We supply machine builders, and several of them are asking for a compact electric linear slide to replace air slides in small assembly machines. They use it for light pressing, for feeding parts, and as the vertical stroke of a pick-and-place head. Tooling bolts to the front and also along the top. I expect about 600 a year. I'd like to build it for €450 or less, not counting the servo.

It needs 100 mm of stroke at 100 mm/s, 450 N of continuous thrust and 720 N for short pushes. Payload is 12 kg. Most units will stand vertical, but some will lie flat. Offset tooling puts up to 7 N m on it in pitch and yaw, and 8 N m in roll. It should return to a position within 0.05 mm when it comes from the same side. A raised load must stay up when the power goes. Count on 10 million full cycles, with the last 10 mm of each pressed at 450 N. The control needs a home signal and one at each end of travel, on 24 V DC.

Use the 50 W, 200 V servo range we already buy: 0.16 N m at 3,000 rpm, 40 mm square face, 30 mm pilot, four M3 on a 45 mm circle, 8 x 25 mm shaft. Retracted and with its servo, the unit has to fit in 370 mm long, 60 mm wide and 65 mm high, and weigh under 2.5 kg. Customers' mounting plates have six M5 holes, 50 mm apart lengthwise and 25 mm across, with two 4 mm pins on the centreline, 100 mm apart. It works indoors at 0 to 50 °C, and IP20 is enough.

## Design

**Thrust from a 50 W motor**

The motor is given, so the screw's lead settles speed and thrust together. At 3,000 rpm, or 50 turns a second, 100 mm/s needs a 2 mm lead. With a ball screw at 90% efficiency the thrust is 2π x 0.9 x 0.16 / 0.002 = 452 N at the nut, only 2 N over what is asked at the plate. A 5 mm lead would give only 181 N. A plain trapezoidal screw would hold a load by itself, but at about 30% efficiency it pushes 150 N. So it is a ball screw, 10 x 2, driven 1:1. The drive limits the torque to 0.27 N m. That is 2π x 0.9 x 0.27 / 0.002 = 763 N at the nut, 43 N more than the short push, to cover the drag of wiper, bush and guide.

A ball screw runs back, so I take the motor version with a brake. The payload and slide weigh 124 N and turn the screw with 124 x 0.002 / 2π = 0.04 N m; the brake holds 0.32.

For life I take 140 N when lifting, with some friction and acceleration, times 1.2 for shocks. A nut rated at 2.4 kN then lasts (2400/168)³ million turns, or 5,800 km. At a steady 450 N, without that factor, it lasts 300 km. Ten million cycles are 2,000 km of travel and 100 km of pressing, which together use about 0.7 of that life. The cost aim settles the grade: a rolled C7 screw is enough, because the control always approaches from one side. A ground screw would buy lead accuracy that nobody asks for.

**In line, with a rod to the front**

Folding the motor beside the body makes the unit about 81 mm wide, and folding it underneath makes it about 100 high. Both break the limits. In line it comes to 331 mm, so in line it is.

Tooling goes on the front and the top, so the moving part is an L: a long table and a front plate. The nut could drive the table through a slot in the body. But pressing at the screw's height would then put 720 N x 26.8 mm = 19 N m on the joint of plate and table, and the slot would open the screw to dirt. Instead a hollow rod runs from the nut to the plate, round the screw, and thrust goes straight through.

**The guide hangs under the table**

With a rail fixed to the body and blocks on the table, the plate would always overhang the blocks' centre by about 167 mm. With the blocks fixed at the body's front and the rail moving, the overhang is 67.5 mm retracted and reaches 167.5 only at full stroke. The steel rail also stiffens the table where it sticks out.

I use a size 9 rail with two long blocks, 54 mm apart. At 7 N m each block sees 7 / 0.054 = 130 N, against 4 kN static. A size 12 guide would be stiffer. It is 3 mm higher, though, and would need a raised table to stay out of the bore. It would fit the height limit, but adds mass and cost.

The blocks are screwed from below, where the bore is in the way. So they sit on a steel saddle, which is screwed down from above. Its seat lies 13.5 mm above the axis and leaves 1.5 mm over the 24 mm bore. Two dowels set it parallel to the bore.

**Two guides must not fight**

The rod has its own bush in the front cap, and the table has its rail. Joined rigidly, they would load each other with every error and sag. So the plate floats on the rod. An M5 screw clamps a flanged bush to the rod end, and the plate lies between them with 0.04 mm of end play. It is free by 0.5 mm up and down or 0.3 sideways, though not both in full at once. Two 3 mm pins in the rod end's slots keep the nut from turning; at 0.27 N m and 17 mm apart they carry 16 N each. The price is backlash: 0.05 in the nut, 0.07 here with tolerances and 0.02 at the pins, 0.14 mm at most.

**Bearings, stops and signals**

Two 8 x 22 x 7 angular contact bearings, back to back, take thrust both ways. They sit in the spigot of the coupling housing, inside the body, which saves length. A threaded retainer holds their outer rings. A spacer and a locknut preload the inner ones. An acetal bush at the screw's tip keeps the thread off the rod's bore.

Travel goes 2.5 mm past the stroke at each end, to urethane bumpers with 1.5 mm of squeeze. I estimate about 2 kN for a knock at full speed, still to be tested. On the cap's three M3 screws that is an average of 2000 / 15.1 = 130 MPa. The cap's 2.5 mm flange, which bends between spigot and screws, is still to be worked out.

A ring magnet on the nut carrier trips three switches in a side slot of the body. The limit switches trip 1 mm past the stroke. Power, encoder and brake leads leave the motor's side. Nothing electric travels with the slide, so no cable has to flex.

**How it is made at 600 a year**

The body is the one piece that earns a die: 600 lengths of 181 mm are 109 m of 6063 a year, and the profile brings both switch slots with it. That serves the cost. In steel the body would weigh about 1 kg more and break the mass limit. It is bored from 22 to 24, because an extruded bore is no seat. Its base is faced first and locates every later cut.

Table, plate and motor adapter are milled from 6061. Cap, housing and nut carrier are turned from it. In the cap, spigot and bush seat are cut in one chucking, and in the housing, pilot and bearing seat. The rod is 304 tube, ground. Small rings are turned from free-cutting steel, acetal or urethane, without moulds. Screw, rail, blocks, bearings and coupling are bought.

**Assembly and service**

The blocks are tightened on the saddle while riding on a setting rail, and the saddle goes into the body. Screw, nut, rod, bearings and housing are built as one unit and slide in from the rear. That lets me reach the locknut's set screw first. The cap goes over the rod, then the rod end. The table's rail enters the blocks from the front and pushes the setting rail out. Plate, coupling, adapter and motor follow; the coupling is clamped through 4 mm holes in the housing. Screw, bearings and blocks are meant to be greased for life. With the slide out, a needle reaches the screw through the breather's hole.

**Check against the brief**

- Stroke and speed: met, at 100 mm and 100 mm/s.
- Thrust, continuous: missed. 452 N at the nut leaves next to nothing, 2 N, for the drag of wiper, bush and guide, so at the plate it falls short by about that drag, which is to be tested. The motor has no more to give and the model has no remedy, so I ask the buyer whether 450 N less the drag will do.
- Thrust, short: to be tested. The torque limit leaves 763 - 720 = 43 N for the drag. If the test finds more, the limit is set higher, which the motor's peak allows. Pressing upwards, the payload's weight comes off both thrusts too.
- 12 kg vertical, held without power: met by calculation for screw and brake. With its centre 55 mm off the rod's axis, its weight alone makes 6.5 N m, which waits for the test of moments below.
- 12 kg lying flat: to be tested. On the plate at full stroke it makes 118 N x 0.1675 m = 19.7 N m, far over 7, and with its centre 60 mm ahead of the plate 118 N x 0.2275 m = 26.8 N m. The blocks bear it, with 26.8 / 0.054 + 118 / 2 = 555 N on the front one. A table 10.5 mm thick would sag up to 0.4 mm with the weight on the plate, and 0.2 more with its centre 60 mm ahead. So the table is 15.5 mm thick, which costs 5 mm of height and 0.12 kg. The sag is mostly the table's bending, of which about (10.5 / 15.5)³ = 0.31 is left. That makes 0.6 x 0.31, or about 0.2 mm, and the rod's joint floats 0.5. It has to be measured at the 26.8 N m. Until then I would allow 3 kg there, with its centre up to 60 mm ahead of the plate.
- Moments: to be tested. The blocks have ample strength, in roll too, where 8 N m puts 8 / (2 x 0.009) = 444 N on each track against about 2 kN, but the joint of plate and table is shallow. At 7 N m of pitch its two M4 screws, 3.5 mm above the edge that it tips on, carry 1,000 N each, and I estimate 0.1 mm of sag, where the thinner table would give 0.2. A 450 N press 15 mm off the rod's axis already uses nearly all of the 7 N m. Tooling on the table's top presses 38.5 mm off it, and gets there at 7 / 0.0385 = 182 N; I have to ask the buyer whether it must press harder.
- Return within 0.05 mm: to be tested. Reversing adds the backlash.
- 10 million cycles: to be tested. The screw lasts by calculation; bearings, guide, grease, bushes and seal are open.
- Signals: met, with one home and two limit switches, all on 24 V DC.
- Size: met, at 331 of 370 long, 60 of 65 high, and 51.3 of 60 wide with the plugs laid alongside.
- Mass: met by estimate, at about 2.2 kg of the 2.5 allowed; my own budget was 1.9.
- Motor face and mounting pattern: met, with a 30 mm pilot seat, four M3 on 45 mm and an 8 mm hub; below, six M5 at 50 x 25 mm, and a 4 mm hole and slot 100 apart.
- IP20: met, as no opening lets a 12.5 mm probe in; the 4 mm key holes rule out more.
- 0 to 50 °C: to be tested. Steel rail and aluminium table bow by about 0.04 mm for each 10 K. The rail's rear end may droop 0.3 mm, and has 1.5 mm below it. At full stroke and 50 °C the plate drops as far, 4 x 0.12 x 140 x 194 / 206² = 0.3 mm. With 0.2 from a flat payload that takes up the rod joint's whole float, so the float must be widened. The motor's torque at 50 °C has to be read from its data sheet.
- €450: not costed; every piece has to be priced before release. The extruded body, rolled screw, catalogue guide and turned small parts serve it.

design.py (build123d, millimetres) builds the pieces and their assembly, and ends with product, the parts list, where each made piece names the folder of its shop programs. Its other words: bodies: what moves as one, the first standing still; joins: how the copies of a body hold; joints: a tree, each at 0 in the pose drawn; stops: copies that meet at the end of a range; couples: gears, screws, belts and cables; cables: drawn only; order: each copy with the way it comes from, and how far; show: about six seconds of the product at work; stands: false if it is held, hung or bolted down; mounted: what a wall, door or bench holds; carries: the load of its use; yearly: how many are made in a year; spec: the ratings, loads, sizes and flows of such a product; drives: what moves each axis; tools: tool points with their payload; unit: two parts of one bought reducer or screw; tolerances: datums, sizes and fits that matter, by piece. Part 1 of 2:

FILE: design.py
"""Electric slide table, size 32: 100 mm stroke, ball screw, in-line 50 W servo motor.

X runs from the front plate to the motor. The pieces have their origin on the
screw's axis, in their front face, and heights are measured from that axis.
"""
import math

from build123d import *


# ---------------------------------------------------------------- the axis
STROKE = 100
OVERTRAVEL = 2.5  # to the bumper at each end
LEAD = 2
AXIS_Z = 21.5
WIDTH = 41
CORNER_R = 4
EDGE = 0.3  # broken edges
LEAD_IN = 0.5  # chamfer of seats and spigots
PILOT_PLAY = 0.02  # off each spigot

# ISO metric coarse threads, and their screws
PITCH = {2: 0.4, 2.5: 0.45, 3: 0.5, 4: 0.7, 5: 0.8}
TAP_DRILL = {3: 2.5, 4: 3.3, 5: 4.2}
CLEARANCE = {2.5: 2.9, 3: 3.4, 4: 4.5}
COUNTERBORE = {2.5: 4.8, 3: 6, 4: 7.5}
COUNTERSINK = 6.8  # for ISO 10642 M3
SUNK = 0.04  # a countersunk head lies this far under the face
MOUTH = 0.2  # chamfer of tapped and reamed holes
RUN_OUT = 3  # pitches of drilled hole under a blind thread
FINE_PITCH = 1  # of the threads in the drive
PIN_D = 3  # ISO 2338 dowels
PIN_PRESS_D, PIN_SLIP_D = 2.98, 3.04  # their reamed holes
PIN_SLOT_L = 4  # the second dowel of a pair runs in a slot that points at the first
PIN_DRILL, REAMER_ROOM = 2.8, 0.7  # the drilled hole goes this far past the reamer
TOOL_PIN_D = 4  # locating holes for the user's tooling

# ---------------------------------------------------------------- front plate
PLATE_T, PLATE_R = 8, 4.5
PLATE_TOP, PLATE_BOTTOM = 31.5, -18
PLATE_SCREW_Y, PLATE_SCREW_Z = 15.5, 26.8
PLATE_SCREW_SINK = 4.4
CENTRE_SINK_D, CENTRE_SINK = 11.5, 5.5
FACE_THREAD = 3
FACE_HOLE_Y, FACE_HOLE_Z = 13.5, 8.5
FACE_PAIR_Y, FACE_PAIR_Z = 8.5, 13
FACE_PIN_Z = 21.5
ROD_PIN_Z, ROD_PIN_SINK = 8.5, 2.2
DOWEL_Y, DOWEL_L, DOWEL_DEPTH = 9, 8, 4  # plate to table
PLATE_SCREWS = [(y, PLATE_SCREW_Z) for y in (-PLATE_SCREW_Y, PLATE_SCREW_Y)]
DOWELS = [(y, PLATE_SCREW_Z) for y in (-DOWEL_Y, DOWEL_Y)]
ROD_PINS = [(0, z) for z in (-ROD_PIN_Z, ROD_PIN_Z)]
FACE_HOLES = [(y, z) for y in (-FACE_HOLE_Y, FACE_HOLE_Y) for z in (-FACE_HOLE_Z, FACE_HOLE_Z)] + [
    (y, FACE_PAIR_Z) for y in (FACE_PAIR_Y, -FACE_PAIR_Y)]

# ---------------------------------------------------------------- floating joint of rod and plate
# The centre screw clamps the float bush on the rod end, and the plate lies free between the two: only thrust passes.
# Backlash is 0.14 at most: 0.05 in the nut, 0.07 of end play here, and 0.02 from the pins in their slots.
FLOAT, FLOAT_END_PLAY = 0.5, 0.04  # across the rod each way, and along it
FLOAT_HOLE_D, FLOAT_BORE, FLOAT_FLANGE_T = 8.5, 5.2, 1
FLOAT_D, FLOAT_FLANGE_D = FLOAT_HOLE_D - 2 * FLOAT, CENTRE_SINK_D - 2 * FLOAT
FLOAT_L = FLOAT_FLANGE_T + FLOAT_END_PLAY + PLATE_T - CENTRE_SINK
FLOAT_X = PLATE_T - FLOAT_L
KEY_SLOT_W, KEY_SLOT_R = 3.6, 6.4  # in the rod end, for the two pins that keep the nut from turning
CENTRE_THREAD, CENTRE_SCREW_L = 5, 12

# ---------------------------------------------------------------- table
TABLE_X, TABLE_L = PLATE_T, 212
TABLE_TOP, TABLE_BOTTOM = 38.5, 23  # thick enough to carry the whole payload lying flat
TABLE_BEVEL = 2.5
RECESS_W, RECESS_DEPTH = 16, 1
TABLE_HOLE_X, TABLE_HOLE_PITCH, TABLE_HOLE_Y, TABLE_HOLE_ROWS = 18.5, 50, 11.75, 4
TABLE_PIN_X, TABLE_PIN_DEPTH = 22, 3
RAIL_HOLE_X, RAIL_PITCH, RAIL_HOLE_COUNT = 13.5, 26.5, 8
CHANNEL_X, CHANNEL_W, CHANNEL_ROOF, CHANNEL_R = 7, 22, 26.5, 4.5  # room for the blocks
TAP_RELIEF_D = 8  # in the channel's walls, under each tooling thread
RAIL_SEAT = 27.5
GROOVE_PLAY = 0.4  # rail and blocks bear on the near shoulder of their grooves, and the far one stands clear
END_THREAD_DEPTH = 9.5
END_DOWEL_DEPTH = 5
TABLE_HOLES = [(TABLE_HOLE_X + k * TABLE_HOLE_PITCH, y) for k in range(TABLE_HOLE_ROWS) for y in (-TABLE_HOLE_Y, TABLE_HOLE_Y)]
TABLE_PINS = [(TABLE_PIN_X + k * TABLE_HOLE_PITCH, 0) for k in range(2)]
RAIL_HOLES = [(RAIL_HOLE_X + k * RAIL_PITCH, 0) for k in range(RAIL_HOLE_COUNT)]

# ---------------------------------------------------------------- guide: MGN9 rail with two MGN9H blocks
RAIL_W, RAIL_H, RAIL_L, RAIL_END = 9, 6.5, 206, 7.5
RAIL_LEAD_IN, RAIL_TAPER = 1, 20  # its ends are tapered to enter the blocks' seals and balls
RAIL_HOLE_D, RAIL_SINK, TRACK_Z, TRACK_R = 3.5, 3.5, 4.6, 0.8
GUIDE_H = 10
BLOCK_W, BLOCK_L, BLOCK_STEEL_L, BLOCK_LIFT = 20, 39.9, 29.9, 2
BLOCK_HOLES_X, BLOCK_HOLES_Y, BLOCK_THREAD_DEPTH, BLOCK_HOLE_DEPTH = 16, 15, 3, 3.5
BLOCK_SPACING = 54
SADDLE_X, SADDLE_L, SADDLE_W, SADDLE_R = 20.5, 94, 32, 1
SADDLE_T, SADDLE_WEB, BLOCK_SCREW_SINK = 5, 4, 1.8
SADDLE_SCREW_PITCH, SADDLE_SCREW_Y = 33, 13.25
SADDLE_DOWELS = [(x, -SADDLE_SCREW_Y) for x in (22, 89)]  # they set the blocks' shoulder parallel to the bore
BLOCK_SEAT = RAIL_SEAT - GUIDE_H
SADDLE_SEAT = BLOCK_SEAT - SADDLE_WEB
BLOCKS = [SADDLE_L / 2 + s * BLOCK_SPACING / 2 for s in (-1, 1)]
BLOCK_SCREWS = [(x + s * BLOCK_HOLES_X / 2, t * BLOCK_HOLES_Y / 2) for x in BLOCKS for s in (-1, 1) for t in (-1, 1)]
SADDLE_SCREWS = [(SADDLE_L / 2 + k * SADDLE_SCREW_PITCH, y) for k in (-1, 0, 1) for y in (-SADDLE_SCREW_Y, SADDLE_SCREW_Y)]

# ---------------------------------------------------------------- body
BODY_X, BODY_L, BODY_TOP = 20, 181, 21
SLOT_Z, SLOT_MOUTH = -8.3, 3
SLOT_Y, SLOT_D = 17.8, 4.3  # round slot for 4 mm magnetic switches
BORE_D, EXTRUDED_BORE_D = 24, 22  # bored and reamed through
VENT_X, VENT_THREAD = 143, 5  # for the breather, on the far side behind the wear ring's travel
RELIEF_W, RELIEF_DEPTH, RELIEF_R = 12, 1.5, 0.5  # under the rail
POCKET_L, POCKET_W, POCKET_R = 99, 32.4, 4.5  # for the saddle
SADDLE_THREAD_DEPTH = 6.5
REAR_SEAT_D, REAR_SEAT_L = 30, 28.5
HOUSING_SCREW_AT, HOUSING_THREAD_DEPTH = 15.5, 9
CAP_SCREW_Y, CAP_SCREW_Z = 16, 7
CAP_LOW_SCREW_Z = -16.5  # a third screw shares the knock on the front stop
CAP_THREAD_DEPTH = 7
BASE_HOLE_X, BASE_HOLE_PITCH, BASE_HOLE_Y, BASE_THREAD_DEPTH = 40, 50, 12.5, 8  # M5
BASE_PIN_DEPTH, BASE_SLOT_L = 4, 5  # 4 H9 hole and slot
BASE_HOLES = [(BASE_HOLE_X + k * BASE_HOLE_PITCH, y) for k in range(3) for y in (-BASE_HOLE_Y, BASE_HOLE_Y)]
BASE_PIN, BASE_SLOT = (BASE_HOLES[0][0], 0), (BASE_HOLES[-1][0], 0)
POCKET_HOLES = [(x + SADDLE_X - BODY_X, y) for x, y in SADDLE_SCREWS]
POCKET_DOWELS = [(x + SADDLE_X - BODY_X, y) for x, y in SADDLE_DOWELS]
HOUSING_SCREWS = [(s * HOUSING_SCREW_AT, t * HOUSING_SCREW_AT) for s, t in ((-1, -1), (1, -1), (1, 1), (-1, 1))]
CAP_SCREWS = [(-CAP_SCREW_Y, CAP_SCREW_Z), (CAP_SCREW_Y, CAP_SCREW_Z), (0, CAP_LOW_SCREW_Z)]

# ---------------------------------------------------------------- front cap
CAP_T, CAP_INSET = 2.5, 0.5
COLLAR_D = 19
COLLAR_L = 3  # its end lies behind the plate
CAP_NOTCH_W = 4.4
ROD_HOLE_D = 16.6
CAP_SPIGOT_L, GLAND_D, GLAND_WALL = 14, 20, 2  # the wiper's groove
WIPER_L, WIPER_D, WIPER_LIP_D = 3, 20.1, 15.5  # free sizes: groove and rod squeeze it 12%
BUSH_D, BUSH_L, BUSH_PRESS = 18, 10, 0.05  # ISO 3547 wrapped bush
BUMPER_D, BUMPER_L, BUMPER_SINK, BUMPER_PLAY = 20, 3, 1.5, 0.1  # urethane of 95 Shore A, on the floor of its recess
BUMPER_GIVE = BUMPER_L - BUMPER_SINK  # until metal meets; a knock at full speed and thrust takes 1.3 at most
BEAD_D, BEAD_L = 20.8, 0.8  # the undercut that the bumper's bead snaps into
CAP_X = BODY_X - CAP_T
WIPER_X = CAP_X + GLAND_WALL
BUSH_X = WIPER_X + WIPER_L
FRONT_BUMPER_X = BUSH_X + BUSH_L

# ---------------------------------------------------------------- rod and nut carrier
ROD_D, ROD_BORE, ROD_PLAY, WIPER_LEAD_IN = 16, 11, 0.05, 1.5
ROD_FLATS, ROD_FLAT_L, ROD_FLAT_R = 14, 5, 3  # for a spanner, ahead of the wiper over the whole stroke; when the cap is fitted, its lip rides up their run-out
ROD_END_D, ROD_END_T, ROD_END_THREAD, ROD_END_THREAD_L = 22, 2.5, 12, 11
ROD_INNER_THREAD_L, ROD_THREAD_L = 13, 10
RELIEF_L, RELIEF_UNDER = 2, 1.4  # thread reliefs: length, and how far under the major diameter
THREAD_CHAMFER = 0.7
CARRIER_D, CARRIER_L, CARRIER_HEAD, CARRIER_FLATS = 23.4, 17, 3, 21
LAND_D, RING_GROOVE_D = 20, 19
MAGNET_D, MAGNET_L = 23, 3
RING_D, RING_L, RING_SLIT, RING_PLAY = 23.85, 5, 2, 0.1
RING_GROOVE_X, RING_GROOVE_L, RING_RAMP = CARRIER_HEAD + MAGNET_L + RING_PLAY, RING_L + 2 * RING_PLAY, 1.5
NUT_D, NUT_L, NUT_THREAD, NUT_NOSE = 19.5, 22, 17, 7.5
CARRIER_X = FRONT_BUMPER_X + BUMPER_L + STROKE + OVERTRAVEL
NUT_X = CARRIER_X + CARRIER_L - NUT_NOSE
ROD_X = PLATE_T + ROD_END_T
ROD_L = NUT_X - ROD_X

# ---------------------------------------------------------------- ball screw and its bearings
SCREW_D = 10
SCREW_BALL_D, BALL_TRACK_D, TRACK_TURNS = 1.6, 10.2, 66
TIP_D, TIP_L, TIP_PLAY = 6, 10, 0.04
TIP_BUSH_D, TIP_BUSH_L = 10.7, 7.5
TIP_CLEAR = 1  # left between nut and tip bush when the front bumper is squeezed flat
SCREW_X = NUT_X - STROKE - OVERTRAVEL - BUMPER_GIVE - TIP_CLEAR - TIP_L
CLIP_GROOVE_X, CLIP_GROOVE_D, CLIP_T = 1.6, 4, 0.7  # DIN 6799 size 4
SHOULDER_D, SHOULDER_L = 11.5, 4
BEARING_BORE, BEARING_D, BEARING_W = 8, 22, 7  # 708A, a matched pair set back to back
SEAL_T, SEAL_GAP = 0.6, 0.15  # on both sides of each bearing
BALL_D, BALL_CIRCLE, BALL_COUNT, INNER_RING_D, OUTER_RING_BORE = 4, 15, 8, 12.5, 17.8
RETAINER_THREAD, RETAINER_L, RETAINER_BORE = 24, 6, 12.5
RETAINER_RELIEF_D, RETAINER_RELIEF_L = 19.6, 1
SPANNER_HOLE_D, SPANNER_HOLE_R = 2.5, 8
SPACER_L, SPACER_BORE = 2, 8.05
LOCKNUT_AF, LOCKNUT_L = 14, 5.5
DRIVE_END_D = 6
HOLD_KEY, HOLD_DEPTH = 3, 4  # a hexagon socket in the drive end holds the screw against the locknut's box spanner
REAR_BUMPER_X = NUT_X + NUT_L + OVERTRAVEL
RETAINER_X = REAR_BUMPER_X + BUMPER_GIVE
BEARING_X = RETAINER_X + RETAINER_L
SPACER_X = BEARING_X + 2 * BEARING_W
LOCKNUT_X = SPACER_X + SPACER_L

# ---------------------------------------------------------------- coupling housing and adapter
HOUSING_X, HOUSING_L = BODY_X + BODY_L, 33
KEY_HOLE_D, KEY_HOLE_X, KEY_HOLE_OFFSET = 4, 21.5, 4.25  # for the key of the coupling's clamp
SPIGOT_L = HOUSING_X - RETAINER_X
SPIGOT_PILOT_L, SPIGOT_RAMP, SPIGOT_RELIEF_D = 10, 1, 29.5
ABUTMENT_D, ABUTMENT_L, CAVITY_D = 19, 2, 24
HOUSING_SCREW_SINK = 5.5
RAIL_RELIEF_L, RAIL_RELIEF_R = 25, 3.5  # the body's relief runs on under the rail's end, which droops with load and warmth
SET_SCREW_HOLE_D, SET_SCREW_HOLE_X = 3, LOCKNUT_X + LOCKNUT_L / 2 - HOUSING_X  # reaches the locknut's set screw
ADAPTER_X, ADAPTER_T = HOUSING_X + HOUSING_L, 7
ADAPTER_SPIGOT_L, ADAPTER_BORE, PILOT_DEPTH = 2, 21, 3
ADAPTER_SCREW_Y, ADAPTER_SCREW_Z, ADAPTER_SCREW_SINK, ADAPTER_THREAD_DEPTH = 9.2, 16.5, 3.4, 7.5
ADAPTER_SCREWS = [(s * ADAPTER_SCREW_Y, t * ADAPTER_SCREW_Z) for s, t in ((-1, -1), (1, -1), (1, 1), (-1, 1))]

# ---------------------------------------------------------------- jaw coupling 20 x 25
COUPLING_D, COUPLING_L, HUB_L = 20, 25, 8
JAW_L, JAW_ANGLE, JAW_BORE, SPIDER_L = 8, 50, 11, 8
CLAMP_OFFSET, CLAMP_SEAT, CLAMP_SLIT = 6.25, 2.5, 0.8
CLAMP_TURN = 7  # the clamp screws point at the key holes
COUPLING_X = HOUSING_X + KEY_HOLE_X + HUB_L / 2 - COUPLING_L
FRONT_KEY_HOLE_X = COUPLING_X + HUB_L / 2 - HOUSING_X  # in the housing's underside

# ---------------------------------------------------------------- motor: 40 mm servo face, pilot 30, four M3 on a circle of 45, shaft 8 x 25
MOTOR_X = ADAPTER_X + ADAPTER_T
MOTOR_W, MOTOR_R, FLANGE_T = 40, 3.5, 4
MOTOR_PCD = 45
PILOT_D, PILOT_L, SHAFT_D, SHAFT_L = 30, 2.5, 8, 25
FLUTE_AT, FLUTE_R, RIDGE_R = 13, 3, 0.8
MOTOR_SEAMS = (41.5, 53)
NOTCH_X, NOTCH_AT = 72, 10  # the flutes widen for the rear cover's screws
CASE_L, COVER_FOOT, MOTOR_L = 76.5, 4, 90
COVER_D, COVER_R, FOOT_EDGE = 39, 2.5, 0.4
OUTLET_L, OUTLET_W, OUTLET_H = 13, 8, 8  # lead outlets on the far side
POWER_OUTLET, ENCODER_OUTLET, BRAKE_OUTLET = (46, 0), (78, -7), (59, 6)
MOTOR_SCREW_AT = MOTOR_PCD / 2 * math.cos(math.radians(45))
MOTOR_SCREWS = [(s * MOTOR_SCREW_AT, t * MOTOR_SCREW_AT) for s, t in ((-1, -1), (1, -1), (1, 1), (-1, 1))]

# ---------------------------------------------------------------- breather, switches and plugs, on the far side
VENT_AF, VENT_HEAD, VENT_L, VENT_BORE, FILTER_D, FILTER_T = 8, 3.5, 4.5, 2.5, 6, 1.5
SWITCH_D, SWITCH_L, SWITCH_RIB, SWITCH_SENSES, SWITCH_SCREW_X = 4, 20, 2.8, 8, 2.5
SWITCH_Y = SLOT_Y + 0.22  # its set screw lifts it against the slot's lips
# The magnet gives 6.3 mT at the slot. A 2.8 mT switch trips on the flank of that field, which falls 1.1 mT a mm; each is slid to its trip point within 0.2.
SWITCH_REACH = 4.4  # from the magnet's centre to the sensing point, at the trip
HOME_AT = 30  # stroke at which the home switch trips on the way back
LIMIT_AT = 1  # the limit switches trip this far past the stroke and let go within 0.5; the drive stops within 0.8
MAGNET_X = CARRIER_X + CARRIER_HEAD
TRIPS = [STROKE + LIMIT_AT + SWITCH_REACH, HOME_AT - SWITCH_REACH, -LIMIT_AT - SWITCH_REACH]
SWITCHES = [MAGNET_X + MAGNET_L / 2 - out - SWITCH_SENSES for out in TRIPS]
PLUG_Y = 26  # the plugs lie along the body
M8_PLUG_D, M8_PLUG_L = 9, 30
POWER_PLUG_L, POWER_PLUG_W, POWER_PLUG_H, POWER_POLE = 24, 9.6, 13.8, 4.2
SENSOR_PLUGS, POWER_PLUG_X, ENCODER_PLUG_X = (92, 144, 188), 243, 290  # where the leads enter
SWITCH_SCREW_L = 4


def front_face(x=0.0):
    """A face that looks to the front plate."""
    return Plane((x, 0, 0), x_dir=(0, -1, 0), z_dir=(-1, 0, 0))


def rear_face(x=0.0):
    """A face that looks to the motor."""
    return Plane.YZ.offset(x)


def far_face(y):
    return Plane((0, y, 0), x_dir=(1, 0, 0), z_dir=(0, 1, 0))


def under_face(z):
    return Plane((0, 0, z), x_dir=(1, 0, 0), z_dir=(0, 0, -1))


def half_section(*points):
    """The half section of a round piece, from its corners (x, diameter)."""
    return Face(Wire.make_polygon([(x, d / 2, 0) for x, d in points]))


def ring_section(length, outer, inner, edge):
    """The half section of a plain ring with its four edges broken."""
    e = 2 * edge
    return half_section((0, inner + e), (0, outer - e), (edge, outer), (length - edge, outer), (length, outer - e),
                        (length, inner + e), (length - edge, inner), (edge, inner))


def sleeve_section(length, outer, inner, edge):
    """The half section of a parted-off ring, chamfered outside."""
    return half_section((0, inner), (0, outer - 2 * edge), (edge, outer), (length - edge, outer), (length, outer - 2 * edge), (length, inner))


def drilled_depth(size, depth):
    return depth + RUN_OUT * PITCH[size]


def chamfered_hole(d, depth, mouth=MOUTH):
    CounterSinkHole(d / 2, d / 2 + mouth, depth, 90)


def tapped_hole(size, depth, blind=True):
    chamfered_hole(size, depth)
    if blind:
        Hole(TAP_DRILL[size] / 2, drilled_depth(size, depth))


def dowel_hole(d, depth):
    chamfered_hole(d, depth, EDGE)
    Hole(PIN_DRILL / 2, depth + REAMER_ROOM)


def bumper_recess():
    Hole(BUMPER_D / 2, BUMPER_SINK)
    Cone(BUMPER_D / 2, BUMPER_D / 2 + MOUTH, MOUTH, align=(Align.CENTER, Align.CENTER, Align.MAX), mode=Mode.SUBTRACT)
    with Locations((0, 0, -BUMPER_SINK)):
        Cylinder(BEAD_D / 2, BEAD_L, align=(Align.CENTER, Align.CENTER, Align.MIN), mode=Mode.SUBTRACT)


def counterbored_hole(size, sink, depth):
    CounterBoreHole(CLEARANCE[size] / 2, COUNTERBORE[size] / 2, sink, depth)


def countersunk_hole(depth):
    CounterSinkHole(CLEARANCE[3] / 2, COUNTERSINK / 2, depth, 90)


# ================================================================ made pieces
def body_section():
    """The extruded profile."""
    with BuildSketch() as profile:
        with Locations((0, (BODY_TOP - AXIS_Z) / 2)):
            RectangleRounded(WIDTH, BODY_TOP + AXIS_Z, CORNER_R)
        Circle(EXTRUDED_BORE_D / 2, mode=Mode.SUBTRACT)
        with Locations((0, BODY_TOP)):
            RectangleRounded(RELIEF_W, 2 * RELIEF_DEPTH, RELIEF_R, mode=Mode.SUBTRACT)
        with Locations((-SLOT_Y, SLOT_Z), (SLOT_Y, SLOT_Z)):
            Circle(SLOT_D / 2, mode=Mode.SUBTRACT)
        with Locations((-WIDTH / 2, SLOT_Z), (WIDTH / 2, SLOT_Z)):
            Rectangle(WIDTH - 2 * SLOT_Y, SLOT_MOUTH, mode=Mode.SUBTRACT)
        lips = [v for v in profile.vertices() if abs(v.X) > SLOT_Y and abs(v.Y - SLOT_Z) < SLOT_D / 2]
        fillet(lips + [v for v in profile.vertices() if abs(v.X) < RELIEF_W and v.Y > BODY_TOP - EDGE], 0.4)
    return profile.sketch


def make_body():
    with BuildPart() as body:
        extrude(rear_face() * body_section(), BODY_L)
        with BuildSketch(Plane.XY.offset(SADDLE_SEAT)):
            RectangleRounded(2 * POCKET_L, POCKET_W, POCKET_R)
        extrude(amount=BODY_TOP, mode=Mode.SUBTRACT)
        with Locations(Plane.XY.offset(SADDLE_SEAT)):
            with Locations(*POCKET_HOLES):
                tapped_hole(3, SADDLE_THREAD_DEPTH)
            with Locations(*POCKET_DOWELS):
                dowel_hole(PIN_PRESS_D, DOWEL_DEPTH)
        with Locations(far_face(WIDTH / 2)), Locations((VENT_X, 0)):
            tapped_hole(VENT_THREAD, WIDTH / 2, blind=False)
        with Locations(front_face()):
            chamfered_hole(BORE_D, BODY_L, LEAD_IN)
            with Locations(*CAP_SCREWS):
                tapped_hole(3, CAP_THREAD_DEPTH)
        with Locations(rear_face(BODY_L)):
            chamfered_hole(REAR_SEAT_D, REAR_SEAT_L, LEAD_IN)
            with Locations(*HOUSING_SCREWS):
                tapped_hole(4, HOUSING_THREAD_DEPTH)
        with Locations(rear_face(BODY_L - REAR_SEAT_L)):
            chamfered_hole(BORE_D, BORE_D, LEAD_IN)
        with Locations(under_face(-AXIS_Z)):
            with Locations(*BASE_HOLES):
                tapped_hole(5, BASE_THREAD_DEPTH)
            with Locations(BASE_PIN):
                Hole(TOOL_PIN_D / 2, BASE_PIN_DEPTH)
        with BuildSketch(under_face(-AXIS_Z)), Locations(BASE_SLOT):
            SlotOverall(BASE_SLOT_L, TOOL_PIN_D)
        extrude(amount=-BASE_PIN_DEPTH, mode=Mode.SUBTRACT)
    return body.part


def table_section():
    with BuildSketch() as section:
        with Locations((0, TABLE_BOTTOM)):
            Rectangle(WIDTH, TABLE_TOP - TABLE_BOTTOM, align=(Align.CENTER, Align.MIN))
        chamfer(section.vertices().group_by(Axis.Y)[-1], TABLE_BEVEL)
        chamfer(section.vertices().group_by(Axis.Y)[0], EDGE)
        with Locations((0, TABLE_TOP)):
            Trapezoid(RECESS_W, RECESS_DEPTH, 45, rotation=180, align=(Align.CENTER, Align.MIN), mode=Mode.SUBTRACT)
    return section.sketch


def make_table():
    floor = TABLE_TOP - RECESS_DEPTH
    with BuildPart() as table:
        extrude(rear_face() * table_section(), TABLE_L)
        chamfer(table.faces().sort_by(Axis.X)[0].edges(), EDGE)
        with BuildSketch(Plane.XY.offset(CHANNEL_ROOF)), Locations((TABLE_L, 0)):
            RectangleRounded(2 * (TABLE_L - CHANNEL_X), CHANNEL_W, CHANNEL_R)
        extrude(amount=-TABLE_TOP, mode=Mode.SUBTRACT)
        with Locations(Plane.XY.offset(CHANNEL_ROOF)), Locations(*TABLE_HOLES):
            Cylinder(TAP_RELIEF_D / 2, TABLE_TOP, align=(Align.CENTER, Align.CENTER, Align.MAX), mode=Mode.SUBTRACT)
        with BuildSketch(Plane.XY.offset(RAIL_SEAT)), Locations((0, -RAIL_W / 2)):
            Rectangle(3 * TABLE_L, RAIL_W + GROOVE_PLAY, align=(Align.CENTER, Align.MIN))
        extrude(amount=-TABLE_TOP, mode=Mode.SUBTRACT)
        with Locations(Plane.XY.offset(TABLE_TOP)), Locations(*TABLE_HOLES):
            tapped_hole(4, TABLE_TOP - CHANNEL_ROOF, blind=False)
        with Locations(Plane.XY.offset(floor)):
            with Locations(*RAIL_HOLES):
                chamfered_hole(3, floor - RAIL_SEAT, 2 * MOUTH)
            with Locations(*TABLE_PINS):
                chamfered_hole(TOOL_PIN_D, TABLE_PIN_DEPTH)
        with Locations(front_face()):
            with Locations(*PLATE_SCREWS):
                tapped_hole(4, END_THREAD_DEPTH)
            with Locations(DOWELS[1]):
                dowel_hole(PIN_SLIP_D, END_DOWEL_DEPTH)
        with BuildSketch(front_face()), Locations(DOWELS[0]):
            SlotOverall(PIN_SLOT_L, PIN_SLIP_D)
        extrude(amount=-END_DOWEL_DEPTH, mode=Mode.SUBTRACT)
        chamfer(table.edges(Select.LAST).group_by(Axis.X)[0], EDGE)
    return table.part


def make_front_plate():
    with BuildPart() as plate:
        with BuildSketch(rear_face()), Locations((0, (PLATE_TOP + PLATE_BOTTOM) / 2)):
            RectangleRounded(WIDTH, PLATE_TOP - PLATE_BOTTOM, PLATE_R)
        extrude(amount=PLATE_T)
        chamfer([e for f in plate.faces().filter_by(Axis.X) for e in f.edges()], EDGE)
        with Locations(front_face()):
            chamfered_hole(CENTRE_SINK_D, CENTRE_SINK)
            Hole(FLOAT_HOLE_D / 2)
            with Locations(*PLATE_SCREWS):
                chamfered_hole(COUNTERBORE[4], PLATE_SCREW_SINK)
                Hole(CLEARANCE[4] / 2)
            with Locations(*FACE_HOLES):
                chamfered_hole(FACE_THREAD, PLATE_T, 2 * MOUTH)
            with Locations((0, FACE_PIN_Z)):
                chamfered_hole(TOOL_PIN_D, PLATE_T)
            with Locations(*ROD_PINS):
                chamfered_hole(PIN_PRESS_D, PLATE_T, EDGE)
        with Locations(rear_face(PLATE_T)), Locations(*DOWELS):
            dowel_hole(PIN_PRESS_D, DOWEL_DEPTH)
    return plate.part


def make_float_bush():
    with BuildPart() as bush:
        revolve(half_section((0, FLOAT_BORE), (0, FLOAT_FLANGE_D), (FLOAT_FLANGE_T, FLOAT_FLANGE_D), (FLOAT_FLANGE_T, FLOAT_D),
                             (FLOAT_L - MOUTH, FLOAT_D), (FLOAT_L, FLOAT_D - 2 * MOUTH), (FLOAT_L, FLOAT_BORE)), Axis.X)
    return bush.part


def make_front_cap():
    spigot_d, end = BORE_D - PILOT_PLAY, CAP_T + CAP_SPIGOT_L
    with BuildPart() as cap:
        with BuildSketch(rear_face()):
            with Locations((0, (BODY_TOP - AXIS_Z) / 2)):
                RectangleRounded(WIDTH - 2 * CAP_INSET, BODY_TOP + AXIS_Z - 2 * CAP_INSET, CORNER_R - CAP_INSET)
            with Locations((-WIDTH / 2, SLOT_Z), (WIDTH / 2, SLOT_Z)):
                SlotCenterToCenter(WIDTH - 2 * SLOT_Y, CAP_NOTCH_W, mode=Mode.SUBTRACT)
        extrude(amount=CAP_T)
        revolve(half_section((-COLLAR_L, 0), (-COLLAR_L, COLLAR_D - 2 * LEAD_IN), (LEAD_IN - COLLAR_L, COLLAR_D), (CAP_T, COLLAR_D),
                             (CAP_T, spigot_d), (end - LEAD_IN, spigot_d), (end, spigot_d - 2 * LEAD_IN), (end, 0)), Axis.X)
        with Locations(rear_face(end)):
            bumper_recess()
            Hole(ROD_HOLE_D / 2)
        floor = end - BUMPER_SINK
        revolve(half_section((GLAND_WALL, 0), (GLAND_WALL, GLAND_D), (GLAND_WALL + WIPER_L, GLAND_D), (GLAND_WALL + WIPER_L, BUSH_D),
                             (floor - EDGE, BUSH_D), (floor, BUSH_D + 2 * EDGE), (floor, 0)), Axis.X, mode=Mode.SUBTRACT)
        with Locations(front_face()), Locations(*CAP_SCREWS):
            countersunk_hole(CAP_T)
    return cap.part


def make_coupling_housing():
    pilot_d, nose = REAR_SEAT_D - PILOT_PLAY, -SPIGOT_L
    relief_end, seat_end = nose + RETAINER_L + LEAD_IN, SPACER_X - HOUSING_X
    with BuildPart() as housing:
        with BuildSketch(rear_face()):
            RectangleRounded(WIDTH, WIDTH, CORNER_R)
        extrude(amount=HOUSING_L)
        chamfer(housing.faces().sort_by(Axis.X)[-1].edges(), MOUTH)
        revolve(half_section((nose, 0), (nose, SPIGOT_RELIEF_D - 2 * LEAD_IN), (nose + LEAD_IN, SPIGOT_RELIEF_D),
                             (-SPIGOT_PILOT_L - SPIGOT_RAMP, SPIGOT_RELIEF_D), (-SPIGOT_PILOT_L, pilot_d), (0, pilot_d), (0, 0)), Axis.X)
        revolve(half_section((nose, 0), (nose, RETAINER_THREAD + 2 * MOUTH), (nose + MOUTH, RETAINER_THREAD),
                             (relief_end - RELIEF_L, RETAINER_THREAD), (relief_end - RELIEF_L, RETAINER_THREAD + 2 * MOUTH),
                             (relief_end, RETAINER_THREAD + 2 * MOUTH), (relief_end, BEARING_D + 2 * EDGE), (relief_end + EDGE, BEARING_D),
                             (seat_end, BEARING_D), (seat_end, ABUTMENT_D), (seat_end + ABUTMENT_L, ABUTMENT_D), (seat_end + ABUTMENT_L, CAVITY_D),
                             (HOUSING_L - LEAD_IN, CAVITY_D), (HOUSING_L, CAVITY_D + 2 * LEAD_IN), (HOUSING_L, 0)), Axis.X, mode=Mode.SUBTRACT)
        with BuildSketch(Plane.XY.offset(BODY_TOP - RELIEF_DEPTH)):
            RectangleRounded(2 * RAIL_RELIEF_L, RELIEF_W, RAIL_RELIEF_R)
        extrude(amount=RELIEF_DEPTH, mode=Mode.SUBTRACT)
        with Locations(rear_face(HOUSING_L)):
            with Locations(*HOUSING_SCREWS):
                counterbored_hole(4, HOUSING_SCREW_SINK, HOUSING_L)
            with Locations(*ADAPTER_SCREWS):
                tapped_hole(3, ADAPTER_THREAD_DEPTH)
        with Locations(Plane.XZ.offset(WIDTH / 2)), Locations((KEY_HOLE_X, -KEY_HOLE_OFFSET), (KEY_HOLE_X, KEY_HOLE_OFFSET)):
            chamfered_hole(KEY_HOLE_D, WIDTH / 2, EDGE)
        with Locations(under_face(-WIDTH / 2)):
            with Locations((FRONT_KEY_HOLE_X, KEY_HOLE_OFFSET)):
                chamfered_hole(KEY_HOLE_D, WIDTH / 2, EDGE)
            with Locations((SET_SCREW_HOLE_X, 0)):
                Hole(SET_SCREW_HOLE_D / 2, WIDTH / 2)
    return housing.part


def make_motor_adapter():
    with BuildPart() as adapter:
        with BuildSketch(rear_face()):
            RectangleRounded(WIDTH, WIDTH, CORNER_R)
        extrude(amount=ADAPTER_T)
        chamfer([e for f in adapter.faces().filter_by(Axis.X) for e in f.edges()], MOUTH)
        with BuildSketch(front_face()):
            Circle((CAVITY_D - PILOT_PLAY) / 2)
        extrude(amount=ADAPTER_SPIGOT_L)
        chamfer(adapter.faces().sort_by(Axis.X)[0].edges(), EDGE)
        with Locations(rear_face(ADAPTER_T)):
            CounterBoreHole(ADAPTER_BORE / 2, PILOT_D / 2, PILOT_DEPTH)
            chamfer(adapter.faces().sort_by(Axis.X)[-1].inner_wires().edges(), EDGE)
            with Locations(*MOTOR_SCREWS):
                tapped_hole(3, ADAPTER_T, blind=False)
            with Locations(*ADAPTER_SCREWS):
                counterbored_hole(3, ADAPTER_SCREW_SINK, ADAPTER_T)
    return adapter.part


def make_saddle():
    """Its origin lies in the underside."""
    with BuildPart() as saddle:
        with BuildSketch():
            RectangleRounded(SADDLE_L, SADDLE_W, SADDLE_R, align=(Align.MIN, Align.CENTER))
        extrude(amount=SADDLE_T)
        with BuildSketch(Plane.XY.offset(SADDLE_WEB)), Locations((0, -BLOCK_W / 2)):
            Rectangle(SADDLE_L, BLOCK_W + GROOVE_PLAY, align=Align.MIN)
        extrude(amount=SADDLE_T, mode=Mode.SUBTRACT)
        with BuildSketch():
            with Locations(SADDLE_DOWELS[0]):
                Circle(PIN_SLIP_D / 2)
            with Locations(SADDLE_DOWELS[1]):
                SlotOverall(PIN_SLOT_L, PIN_SLIP_D)
        extrude(amount=SADDLE_T, mode=Mode.SUBTRACT)
        chamfer(saddle.edges(Select.LAST).group_by(Axis.Z)[0], EDGE)
        with Locations(under_face(0)):
            with Locations(*BLOCK_SCREWS):
                counterbored_hole(3, BLOCK_SCREW_SINK, SADDLE_T)
            with Locations(*SADDLE_SCREWS):
                Hole(CLEARANCE[3] / 2)
    return saddle.part


def make_rod():
    """Its plain nose butts on the ball nut, which locks both in the carrier."""
    d, start, nose, root = ROD_D - ROD_PLAY, ROD_L - ROD_THREAD_L, ROD_L - RELIEF_L, ROD_D - RELIEF_UNDER
    with BuildPart() as rod:
        revolve(half_section((0, ROD_END_THREAD + 2 * MOUTH), (0, d - 2 * LEAD_IN), (WIPER_LEAD_IN, d), (start - RELIEF_L, d), (start - RELIEF_L, root),
                             (start, root), (start, ROD_D), (nose - THREAD_CHAMFER, ROD_D), (nose, root), (ROD_L, root), (ROD_L, ROD_BORE + 2 * EDGE),
                             (ROD_L - EDGE, ROD_BORE), (ROD_INNER_THREAD_L, ROD_BORE), (ROD_INNER_THREAD_L, ROD_END_THREAD),
                             (MOUTH, ROD_END_THREAD)), Axis.X)
        with BuildSketch(Plane.XZ), Locations((0, ROD_FLATS), (0, -ROD_FLATS)):
            RectangleRounded(2 * (ROD_FLAT_L + ROD_FLAT_R), ROD_FLATS, ROD_FLAT_R)
        extrude(amount=ROD_D, both=True, mode=Mode.SUBTRACT)
    return rod.part


def make_rod_end():
    end, root = ROD_END_T + ROD_END_THREAD_L, ROD_END_THREAD - RELIEF_UNDER
    with BuildPart() as plug:
        revolve(half_section((0, 0), (0, ROD_END_D - 2 * EDGE), (EDGE, ROD_END_D), (ROD_END_T - EDGE, ROD_END_D),
                             (ROD_END_T, ROD_END_D - 2 * EDGE), (ROD_END_T, root), (ROD_END_T + RELIEF_L, root),
                             (ROD_END_T + RELIEF_L, ROD_END_THREAD), (end - THREAD_CHAMFER, ROD_END_THREAD), (end, root), (end, 0)), Axis.X)
        with Locations(front_face()):
            tapped_hole(CENTRE_THREAD, end, blind=False)
        with BuildSketch(rear_face()), PolarLocations(ROD_END_D / 2, 2, 90):
            SlotOverall(ROD_END_D - 2 * KEY_SLOT_R, KEY_SLOT_W)
        extrude(amount=ROD_END_T, mode=Mode.SUBTRACT)
    return plug.part


def make_nut_carrier():
    groove, groove_end = RING_GROOVE_X, RING_GROOVE_X + RING_GROOVE_L
    land, relief = LAND_D - RING_PLAY, CARRIER_L - NUT_NOSE - RELIEF_L
    with BuildPart() as carrier:
        revolve(half_section((0, ROD_D + 2 * MOUTH), (0, CARRIER_D - 2 * EDGE), (EDGE, CARRIER_D), (CARRIER_HEAD, CARRIER_D), (CARRIER_HEAD, land),
                             (groove, land), (groove, RING_GROOVE_D), (groove_end, RING_GROOVE_D), (groove_end, land),
                             (CARRIER_L - RING_RAMP, land), (CARRIER_L, RING_GROOVE_D), (CARRIER_L, NUT_THREAD + 2 * MOUTH), (CARRIER_L - MOUTH, NUT_THREAD),
                             (relief + RELIEF_L, NUT_THREAD), (relief + RELIEF_L, NUT_THREAD + MOUTH), (relief, NUT_THREAD + MOUTH),
                             (relief, ROD_D), (MOUTH, ROD_D)), Axis.X)
        with BuildSketch(rear_face()), Locations((0, CARRIER_FLATS), (0, -CARRIER_FLATS)):
            Rectangle(CARRIER_D, CARRIER_FLATS)
        extrude(amount=CARRIER_HEAD, mode=Mode.SUBTRACT)
    return carrier.part


def make_wear_ring():
    with BuildPart() as ring:
        revolve(sleeve_section(RING_L, RING_D, RING_GROOVE_D + RING_PLAY, EDGE), Axis.X)
        Box(RING_L, RING_SLIT, RING_D, align=(Align.MIN, Align.CENTER, Align.MIN), mode=Mode.SUBTRACT)
    return ring.part


def make_tip_bush():
    with BuildPart() as bush:
        revolve(sleeve_section(TIP_BUSH_L, TIP_BUSH_D, TIP_D, EDGE), Axis.X)
    return bush.part


def make_bumper():
    """Its origin lies in the foot, which carries the bead."""
    d, bead_d, bead_l = BUMPER_D - BUMPER_PLAY, BEAD_D - BUMPER_PLAY, BEAD_L - BUMPER_PLAY
    with BuildPart() as bumper:
        revolve(half_section((0, ROD_HOLE_D), (0, d), ((bead_d - d) / 2, bead_d), (bead_l, bead_d), (bead_l, d), (BUMPER_L - EDGE, d),
                             (BUMPER_L, d - 2 * EDGE), (BUMPER_L, ROD_HOLE_D)), Axis.X)
    return bumper.part


def make_spacer():
    with BuildPart() as spacer:
        revolve(sleeve_section(SPACER_L, SHOULDER_D, SPACER_BORE, MOUTH), Axis.X)
    return spacer.part


def make_bearing_retainer():
    """The front recess takes the bumper, the rear one clears the inner ring."""
    with BuildPart() as retainer:
        with BuildSketch(rear_face()):
            Circle(RETAINER_THREAD / 2)
            Circle(RETAINER_BORE / 2, mode=Mode.SUBTRACT)
        extrude(amount=RETAINER_L)
        chamfer([f.outer_wire().edge() for f in retainer.faces().filter_by(Axis.X)], THREAD_CHAMFER)
        with Locations(rear_face(RETAINER_L)):
            Hole(RETAINER_RELIEF_D / 2, RETAINER_RELIEF_L)
        with Locations(front_face()):
            bumper_recess()
            with PolarLocations(SPANNER_HOLE_R, 2):
                Hole(SPANNER_HOLE_D / 2)
    return retainer.part


# ================================================================ bought pieces
def motor_section(flat):
    """The square case with a flute in each corner; each side reaches FLUTE_AT one way and flat the other."""
    with BuildSketch() as section:
        Rectangle(MOTOR_W, MOTOR_W)
        with PolarLocations(0, 4), Locations((flat + MOTOR_W / 2, FLUTE_AT + MOTOR_W / 2)):
            RectangleRounded(MOTOR_W, MOTOR_W, FLUTE_R, mode=Mode.SUBTRACT)
        fillet([v for v in section.vertices() if max(abs(v.X), abs(v.Y)) > MOTOR_W / 2 - EDGE], RIDGE_R)
    return section.sketch


def rotor_section(gap):
    """Shaft, magnets, brake disc and encoder disc, or with a gap the room they turn in."""
    steps = [(12, SHAFT_D), (36, 17), (60, SHAFT_D), (62, 26), (82, SHAFT_D), (83, 24), (85, SHAFT_D)]
    points = [(-SHAFT_L, 0), (-SHAFT_L, SHAFT_D - 1), (LEAD_IN - SHAFT_L, SHAFT_D + gap)]
    for (x, d), (_, after) in zip(steps, steps[1:] + [(0, -gap)]):
        x += math.copysign(gap, d - after)
        points += [(x, d + gap), (x, after + gap)]
    return half_section(*points)


def make_motor_case():
    with BuildPart() as motor:
        with BuildSketch(rear_face()):
            RectangleRounded(MOTOR_W, MOTOR_W, MOTOR_R)
            with Locations(*MOTOR_SCREWS):
                Circle(CLEARANCE[3] / 2, mode=Mode.SUBTRACT)
        extrude(amount=FLANGE_T)
        with BuildSketch(front_face()):
            Circle((PILOT_D - PILOT_PLAY) / 2)
        extrude(amount=PILOT_L)
        chamfer(motor.faces().sort_by(Axis.X)[0].edges(), EDGE)
        extrude(rear_face(FLANGE_T) * motor_section(FLUTE_AT), NOTCH_X - FLANGE_T)
        extrude(rear_face(NOTCH_X) * motor_section(NOTCH_AT), CASE_L + COVER_FOOT - NOTCH_X)
        fillet(motor.faces().sort_by(Axis.X)[-1].edges(), FOOT_EDGE)
        with BuildSketch(rear_face(CASE_L)):
            Circle(COVER_D / 2)
        extrude(amount=MOTOR_L - CASE_L)
        fillet(motor.faces().sort_by(Axis.X)[-1].edges(), COVER_R)
        with BuildSketch(*[rear_face(x) for x in (*MOTOR_SEAMS, CASE_L)]):
            Rectangle(WIDTH, WIDTH)
            Rectangle(MOTOR_W - 2 * EDGE, MOTOR_W - 2 * EDGE, mode=Mode.SUBTRACT)
        extrude(amount=EDGE, mode=Mode.SUBTRACT)
        with BuildSketch(Plane.XZ.offset(-FLUTE_AT)):
            with Locations(POWER_OUTLET, ENCODER_OUTLET):
                RectangleRounded(OUTLET_L, OUTLET_W, 2)
            with Locations(BRAKE_OUTLET):
                Circle(OUTLET_W / 2 - 1)
        extrude(amount=FLUTE_AT - MOTOR_W / 2 - OUTLET_H)
        revolve(rotor_section(0.1), Axis.X, mode=Mode.SUBTRACT)
    return motor.part


def make_motor_shaft():
    with BuildPart() as shaft:
        revolve(rotor_section(0), Axis.X)
    return shaft.part


def make_ball_screw():
    """Rolled 10 x 2, right hand, class C7, with ground ends."""
    shoulder, drive, end = (x - SCREW_X for x in (BEARING_X, COUPLING_X - MOUTH, COUPLING_X + HUB_L))
    tip, groove_end = TIP_D - TIP_PLAY, CLIP_GROOVE_X + CLIP_T + 0.05
    with BuildPart() as screw:
        revolve(half_section((0, 0), (0, tip - 1), (LEAD_IN, tip), (CLIP_GROOVE_X, tip), (CLIP_GROOVE_X, CLIP_GROOVE_D), (groove_end, CLIP_GROOVE_D),
                             (groove_end, tip), (TIP_L, tip), (TIP_L, SCREW_D - 1), (TIP_L + LEAD_IN, SCREW_D), (shoulder - SHOULDER_L, SCREW_D),
                             (shoulder - SHOULDER_L, SHOULDER_D), (shoulder, SHOULDER_D), (shoulder, BEARING_BORE),
                             (drive - LEAD_IN, BEARING_BORE), (drive, BEARING_BORE - 1), (drive, DRIVE_END_D), (end - LEAD_IN, DRIVE_END_D),
                             (end, DRIVE_END_D - 1), (end, 0)), Axis.X)
        with BuildSketch(rear_face(end)):
            RegularPolygon(HOLD_KEY / 2, 6, major_radius=False)
        extrude(amount=-HOLD_DEPTH, mode=Mode.SUBTRACT)
        turn = Edge.make_helix(LEAD, LEAD, BALL_TRACK_D / 2, normal=(1, 0, 0))
        across = Plane(turn @ 0, x_dir=(1, 0, 0), z_dir=Vector(1, 0, 0).cross(turn @ 0))
        track = sweep(across * Face(Wire.make_circle(SCREW_BALL_D / 2)), turn, is_frenet=True, mode=Mode.PRIVATE)
        with Locations(*[(TIP_L - 0.65 * LEAD + k * LEAD, 0, 0) for k in range(TRACK_TURNS)]):
            add(track, mode=Mode.SUBTRACT)
    return screw.part


def make_ball_nut():
    bore = SCREW_D + 0.08
    with BuildPart() as nut:
        revolve(half_section((0, bore), (0, NUT_THREAD - 1), (LEAD_IN, NUT_THREAD), (NUT_NOSE, NUT_THREAD), (NUT_NOSE, NUT_D),
                             (NUT_L - EDGE, NUT_D), (NUT_L, NUT_D - 2 * EDGE), (NUT_L, bore)), Axis.X)
        with BuildSketch(Plane.XY.offset(NUT_D / 2)), Locations((NUT_NOSE + 4.5, 0), (NUT_NOSE + 10.5, 0)):  # ball returns
            SlotOverall(6, 4, rotation=60)
        extrude(amount=-1, mode=Mode.SUBTRACT)
        with Locations(under_face(-NUT_D / 2)), Locations((NUT_L - 3, 0)):  # for the hook spanner
            Hole(1.5, 2)
    return nut.part


def make_bearing_inner_ring():
    with BuildPart() as ring:
        revolve(ring_section(BEARING_W, INNER_RING_D, BEARING_BORE, EDGE), Axis.X)
        with Locations(rear_face(BEARING_W / 2)):
            Torus(BALL_CIRCLE / 2, BALL_D / 2 + 0.03, mode=Mode.SUBTRACT)
    return ring.part


def make_bearing_outer_ring():
    # The balls and the two seals are drawn on this ring, without the cage
    with BuildPart() as ring:
        revolve(ring_section(BEARING_W, BEARING_D, OUTER_RING_BORE, EDGE), Axis.X)
        with Locations(rear_face(BEARING_W / 2)), PolarLocations(BALL_CIRCLE / 2, BALL_COUNT, 20):
            Sphere(BALL_D / 2, rotation=(0, 90, 0))
        with BuildSketch(rear_face(EDGE), rear_face(BEARING_W - EDGE - SEAL_T)):
            Circle(OUTER_RING_BORE / 2)
            Circle(INNER_RING_D / 2 + SEAL_GAP, mode=Mode.SUBTRACT)
        extrude(amount=SEAL_T)
    return ring.part


def make_locknut():
    # Its set screw bears on the thread through a brass pad, which is left out
    with BuildPart() as nut:
        with BuildSketch(rear_face()):
            RegularPolygon(LOCKNUT_AF / 2, 6, major_radius=False)
        extrude(amount=LOCKNUT_L)
        revolve(ring_section(LOCKNUT_L, LOCKNUT_AF + 3, BEARING_BORE, 0.6), Axis.X, mode=Mode.INTERSECT)
        with Locations(under_face(-LOCKNUT_AF / 2)), Locations((LOCKNUT_L / 2, 0)):
            Hole(1.5, LOCKNUT_AF / 2)
    return nut.part


def jaw_section(turns, bore):
    """Sectors of the coupling, one about each of the angles."""
    with BuildSketch() as jaws:
        for turn in turns:
            sides = [math.radians(turn + s * JAW_ANGLE / 2) for s in (-1, 1)]
            Polygon((0, 0), *[(COUPLING_D * math.cos(a), COUPLING_D * math.sin(a)) for a in sides], align=None)
        Circle(COUPLING_D / 2, mode=Mode.INTERSECT)
        Circle(bore / 2, mode=Mode.SUBTRACT)
    return jaws.sketch


def coupling_hub(bore):
    """Slit on +Z, clamp screw from -Y, jaws on +X."""
    with BuildPart() as hub:
        with BuildSketch(rear_face()):
            Circle(COUPLING_D / 2)
            Circle(bore / 2, mode=Mode.SUBTRACT)
        extrude(amount=HUB_L)
        chamfer(hub.faces().sort_by(Axis.X)[0].edges(), EDGE)
        extrude(rear_face(HUB_L) * jaw_section((0, 180), JAW_BORE), JAW_L)
        Box(HUB_L, CLAMP_SLIT, COUPLING_D, align=(Align.MIN, Align.CENTER, Align.MIN), mode=Mode.SUBTRACT)
        with Locations(Plane.XZ.offset(COUPLING_D / 2)), Locations((HUB_L / 2, CLAMP_OFFSET)):
            counterbored_hole(2.5, COUPLING_D / 2 - CLAMP_SEAT, COUPLING_D / 2)
            Hole(2.5 / 2)
    return hub.part


def make_screw_hub():
    return coupling_hub(DRIVE_END_D)


def make_motor_hub():
    return coupling_hub(SHAFT_D)


def make_spider():
    with BuildPart() as spider:
        with BuildSketch(rear_face()):
            Circle(COUPLING_D / 2 - MOUTH)
            Circle(SHAFT_D / 2 + MOUTH, mode=Mode.SUBTRACT)
            add(jaw_section((0, 90, 180, 270), JAW_BORE - MOUTH), mode=Mode.SUBTRACT)
        extrude(amount=SPIDER_L)
    return spider.part


def rail_section(gap):
    with BuildSketch() as section:
        Rectangle(RAIL_W + 2 * gap, RAIL_H + gap, align=(Align.CENTER, Align.MIN))
        if not gap:
            chamfer(section.vertices(), EDGE)
        with Locations((-RAIL_W / 2, TRACK_Z), (RAIL_W / 2, TRACK_Z)):
            Circle(TRACK_R - gap, mode=Mode.SUBTRACT)
    return section.sketch

def make_guide_rail():
    """Its seat lies on z = 0, and its first hole at the origin."""
    with BuildPart() as rail:
        extrude(rear_face(-RAIL_END) * rail_section(0), RAIL_L)
        for end in (0, -1):
            tip = rail.faces().sort_by(Axis.X)[end]
            chamfer(tip.edges(), RAIL_LEAD_IN * math.tan(math.radians(RAIL_TAPER)), RAIL_LEAD_IN, reference=tip)
        with Locations(*[(k * RAIL_PITCH, 0, RAIL_H) for k in range(RAIL_HOLE_COUNT)]):
            CounterBoreHole(RAIL_HOLE_D / 2, COUNTERBORE[3] / 2, RAIL_SINK, RAIL_H)
    return rail.part


def make_guide_block():
    """Its origin lies in the rail's seat."""
    with BuildPart() as block:
        with Locations((0, 0, BLOCK_LIFT)):
            Box(BLOCK_STEEL_L, BLOCK_W, GUIDE_H - BLOCK_LIFT, align=(Align.CENTER, Align.CENTER, Align.MIN))
            chamfer(block.edges().filter_by(Axis.X), EDGE)
            Box(BLOCK_L, BLOCK_W - 0.6, GUIDE_H - BLOCK_LIFT - EDGE, align=(Align.CENTER, Align.CENTER, Align.MIN))  # end caps
        extrude(rear_face() * rail_section(0.03), BLOCK_L, both=True, mode=Mode.SUBTRACT)
        with Locations((0, 0, GUIDE_H)), GridLocations(BLOCK_HOLES_X, BLOCK_HOLES_Y, 2, 2):
            Hole(1.5, BLOCK_HOLE_DEPTH)
    return block.part


def make_rod_bush():
    with BuildPart() as bush:
        revolve(ring_section(BUSH_L, BUSH_D + BUSH_PRESS, ROD_D, MOUTH), Axis.X)
    return bush.part


def make_rod_wiper():
    outer, lip = WIPER_D, WIPER_LIP_D
    with BuildPart() as wiper:
        revolve(half_section((0, outer), (WIPER_L, outer), (WIPER_L, ROD_HOLE_D), (1, lip), (0.4, lip), (0.4, lip + 1),
                             (1.6, lip + 2), (0, lip + 2.4)), Axis.X)
    return wiper.part


def make_magnet():
    with BuildPart() as magnet:
        revolve(ring_section(MAGNET_L, MAGNET_D, LAND_D, MOUTH), Axis.X)
    return magnet.part


def make_breather():
    """Its origin lies in the face that seats; a porous disc closes its bore."""
    with BuildPart() as vent:
        with BuildSketch():
            RegularPolygon(VENT_AF / 2, 6, major_radius=False)
        extrude(amount=VENT_HEAD)
        Cylinder(VENT_THREAD / 2, VENT_L, align=(Align.CENTER, Align.CENTER, Align.MAX))
        chamfer(vent.faces().sort_by(Axis.Z)[0].edges(), LEAD_IN)
        with Locations((0, 0, VENT_HEAD)):
            Hole(FILTER_D / 2, EDGE)
        with Locations(under_face(-VENT_L)):
            Hole(VENT_BORE / 2, VENT_L + VENT_HEAD - EDGE - FILTER_T)
    return vent.part


def make_switch():
    """Its rib points out of the slot, along +Y."""
    with BuildPart() as switch:
        with BuildSketch(rear_face()):
            Circle(SWITCH_D / 2)
            Rectangle(WIDTH / 2 - SWITCH_Y, SWITCH_RIB, align=(Align.MIN, Align.CENTER))
        extrude(amount=SWITCH_L)
        with Locations(Plane.XZ), Locations((SWITCH_SCREW_X, 0)):
            Hole(1)
    return switch.part


def m8_plug(pins):
    """To IEC 61076-2-104, keyed by its uneven pins; its lead enters at the origin."""
    d, end = M8_PLUG_D, M8_PLUG_L
    with BuildPart() as plug:
        revolve(half_section((0, 0), (0, 6), (7, d - 1), (end - 12, d - 1), (end - 12, d), (end - 6, d), (end - 6, 8), (end, 8), (end, 6),
                             (end - 6, 6), (end - 6, 0)), Axis.X)
        with BuildSketch(rear_face(end - 6)), PolarLocations(1.7, pins, 0, 300):
            Circle(0.4)
        extrude(amount=5)
    return plug.part


def make_sensor_plug():
    return m8_plug(3)


def make_encoder_plug():
    return m8_plug(6)


def make_power_plug():
    """Six sockets and a latch; its leads enter at the origin."""
    with BuildPart() as plug:
        with BuildSketch(front_face()):
            RectangleRounded(POWER_PLUG_W, POWER_PLUG_H, 1)
        extrude(amount=POWER_PLUG_L)
        with BuildSketch(Plane.XZ), Locations((2 - POWER_PLUG_L, POWER_PLUG_H / 2)):
            Polygon((0, 0), (8, 0), (8, 2), align=None)
        extrude(amount=1.5, both=True)
        with BuildSketch(front_face(-POWER_PLUG_L)), GridLocations(POWER_POLE, POWER_POLE, 2, 3):
            Rectangle(POWER_POLE - 1, POWER_POLE - 1)
        extrude(amount=-9, mode=Mode.SUBTRACT)
    return plug.part


def hex_socket(top, across, depth):
    """The recess for a hexagon key."""
    return Solid.extrude(Face(Wire.make_polygon([(across / math.sqrt(3) * math.cos(k * math.pi / 3), across / math.sqrt(3) * math.sin(k * math.pi / 3), top)
                                                 for k in range(6)])), (0, 0, -depth))


def cap_screw(d, length, head_d, head_h, key):
    with BuildPart() as screw:
        Cylinder(head_d / 2, head_h, align=(Align.CENTER, Align.CENTER, Align.MIN))
        chamfer(screw.faces().sort_by(Axis.Z)[-1].edges(), d / 10)
        Cylinder(d / 2, length, align=(Align.CENTER, Align.CENTER, Align.MAX))
        chamfer(screw.faces().sort_by(Axis.Z)[0].edges(), d / 10)
        add(hex_socket(head_h, key, 0.55 * head_h), mode=Mode.SUBTRACT)
    return screw.part


def iso4762(d, length):
    head_d, key = {2.5: (4.5, 2), 3: (5.5, 2.5), 4: (7, 3)}[d]
    return cap_screw(d, length, head_d, d, key)


def iso10642_m3(length):
    with BuildPart() as screw:
        Cone(1.5, 3.36, 1.86, align=(Align.CENTER, Align.CENTER, Align.MAX))
        Cylinder(1.5, length, align=(Align.CENTER, Align.CENTER, Align.MAX))
        chamfer(screw.faces().sort_by(Axis.Z)[0].edges(), EDGE)
        add(hex_socket(0, 2, 1.3), mode=Mode.SUBTRACT)
    return screw.part


def iso7380_m3(length):
    with BuildPart() as screw:
        with BuildSketch(Plane.XZ):
            with BuildLine():
                Polyline((1.2, 1.65), (0, 1.65), (0, -length), (1.5 - EDGE, -length), (1.5, EDGE - length), (1.5, 0), (2.85, 0), (2.85, 0.25))
                RadiusArc((2.85, 0.25), (1.2, 1.65), -3.5)
            make_face()
        revolve(axis=Axis.Z)
        add(hex_socket(1.65, 2, 1.1), mode=Mode.SUBTRACT)
    return screw.part


def iso4026(d, length):
    with BuildPart() as screw:
        Cylinder(d / 2, length, align=(Align.CENTER, Align.CENTER, Align.MAX))
        chamfer(screw.faces().sort_by(Axis.Z)[0].edges(), 0.12 * d)
        add(hex_socket(0, d / 2, 0.4 * d), mode=Mode.SUBTRACT)
    return screw.part


def iso2338(length):
    with BuildPart() as pin:
        Cylinder(PIN_D / 2, length, align=(Align.CENTER, Align.CENTER, Align.MIN))
        chamfer(pin.edges().filter_by(GeomType.CIRCLE), EDGE)
    return pin.part


def make_tip_clip():
    with BuildPart() as clip:
        with BuildSketch():
            Circle(4.5)
            Circle(CLIP_GROOVE_D / 2, mode=Mode.SUBTRACT)
            Rectangle(9, 3.34, align=(Align.MIN, Align.CENTER), mode=Mode.SUBTRACT)
        extrude(amount=CLIP_T)
    return clip.part


# ================================================================ assembly
def at(x, y=0.0, z=0.0):
    """A place, with z measured from the screw's axis."""
    return Pos(x, y, AXIS_Z + z)


def point(x, y=0.0, z=0.0):
    return [x, y, AXIS_Z + z]
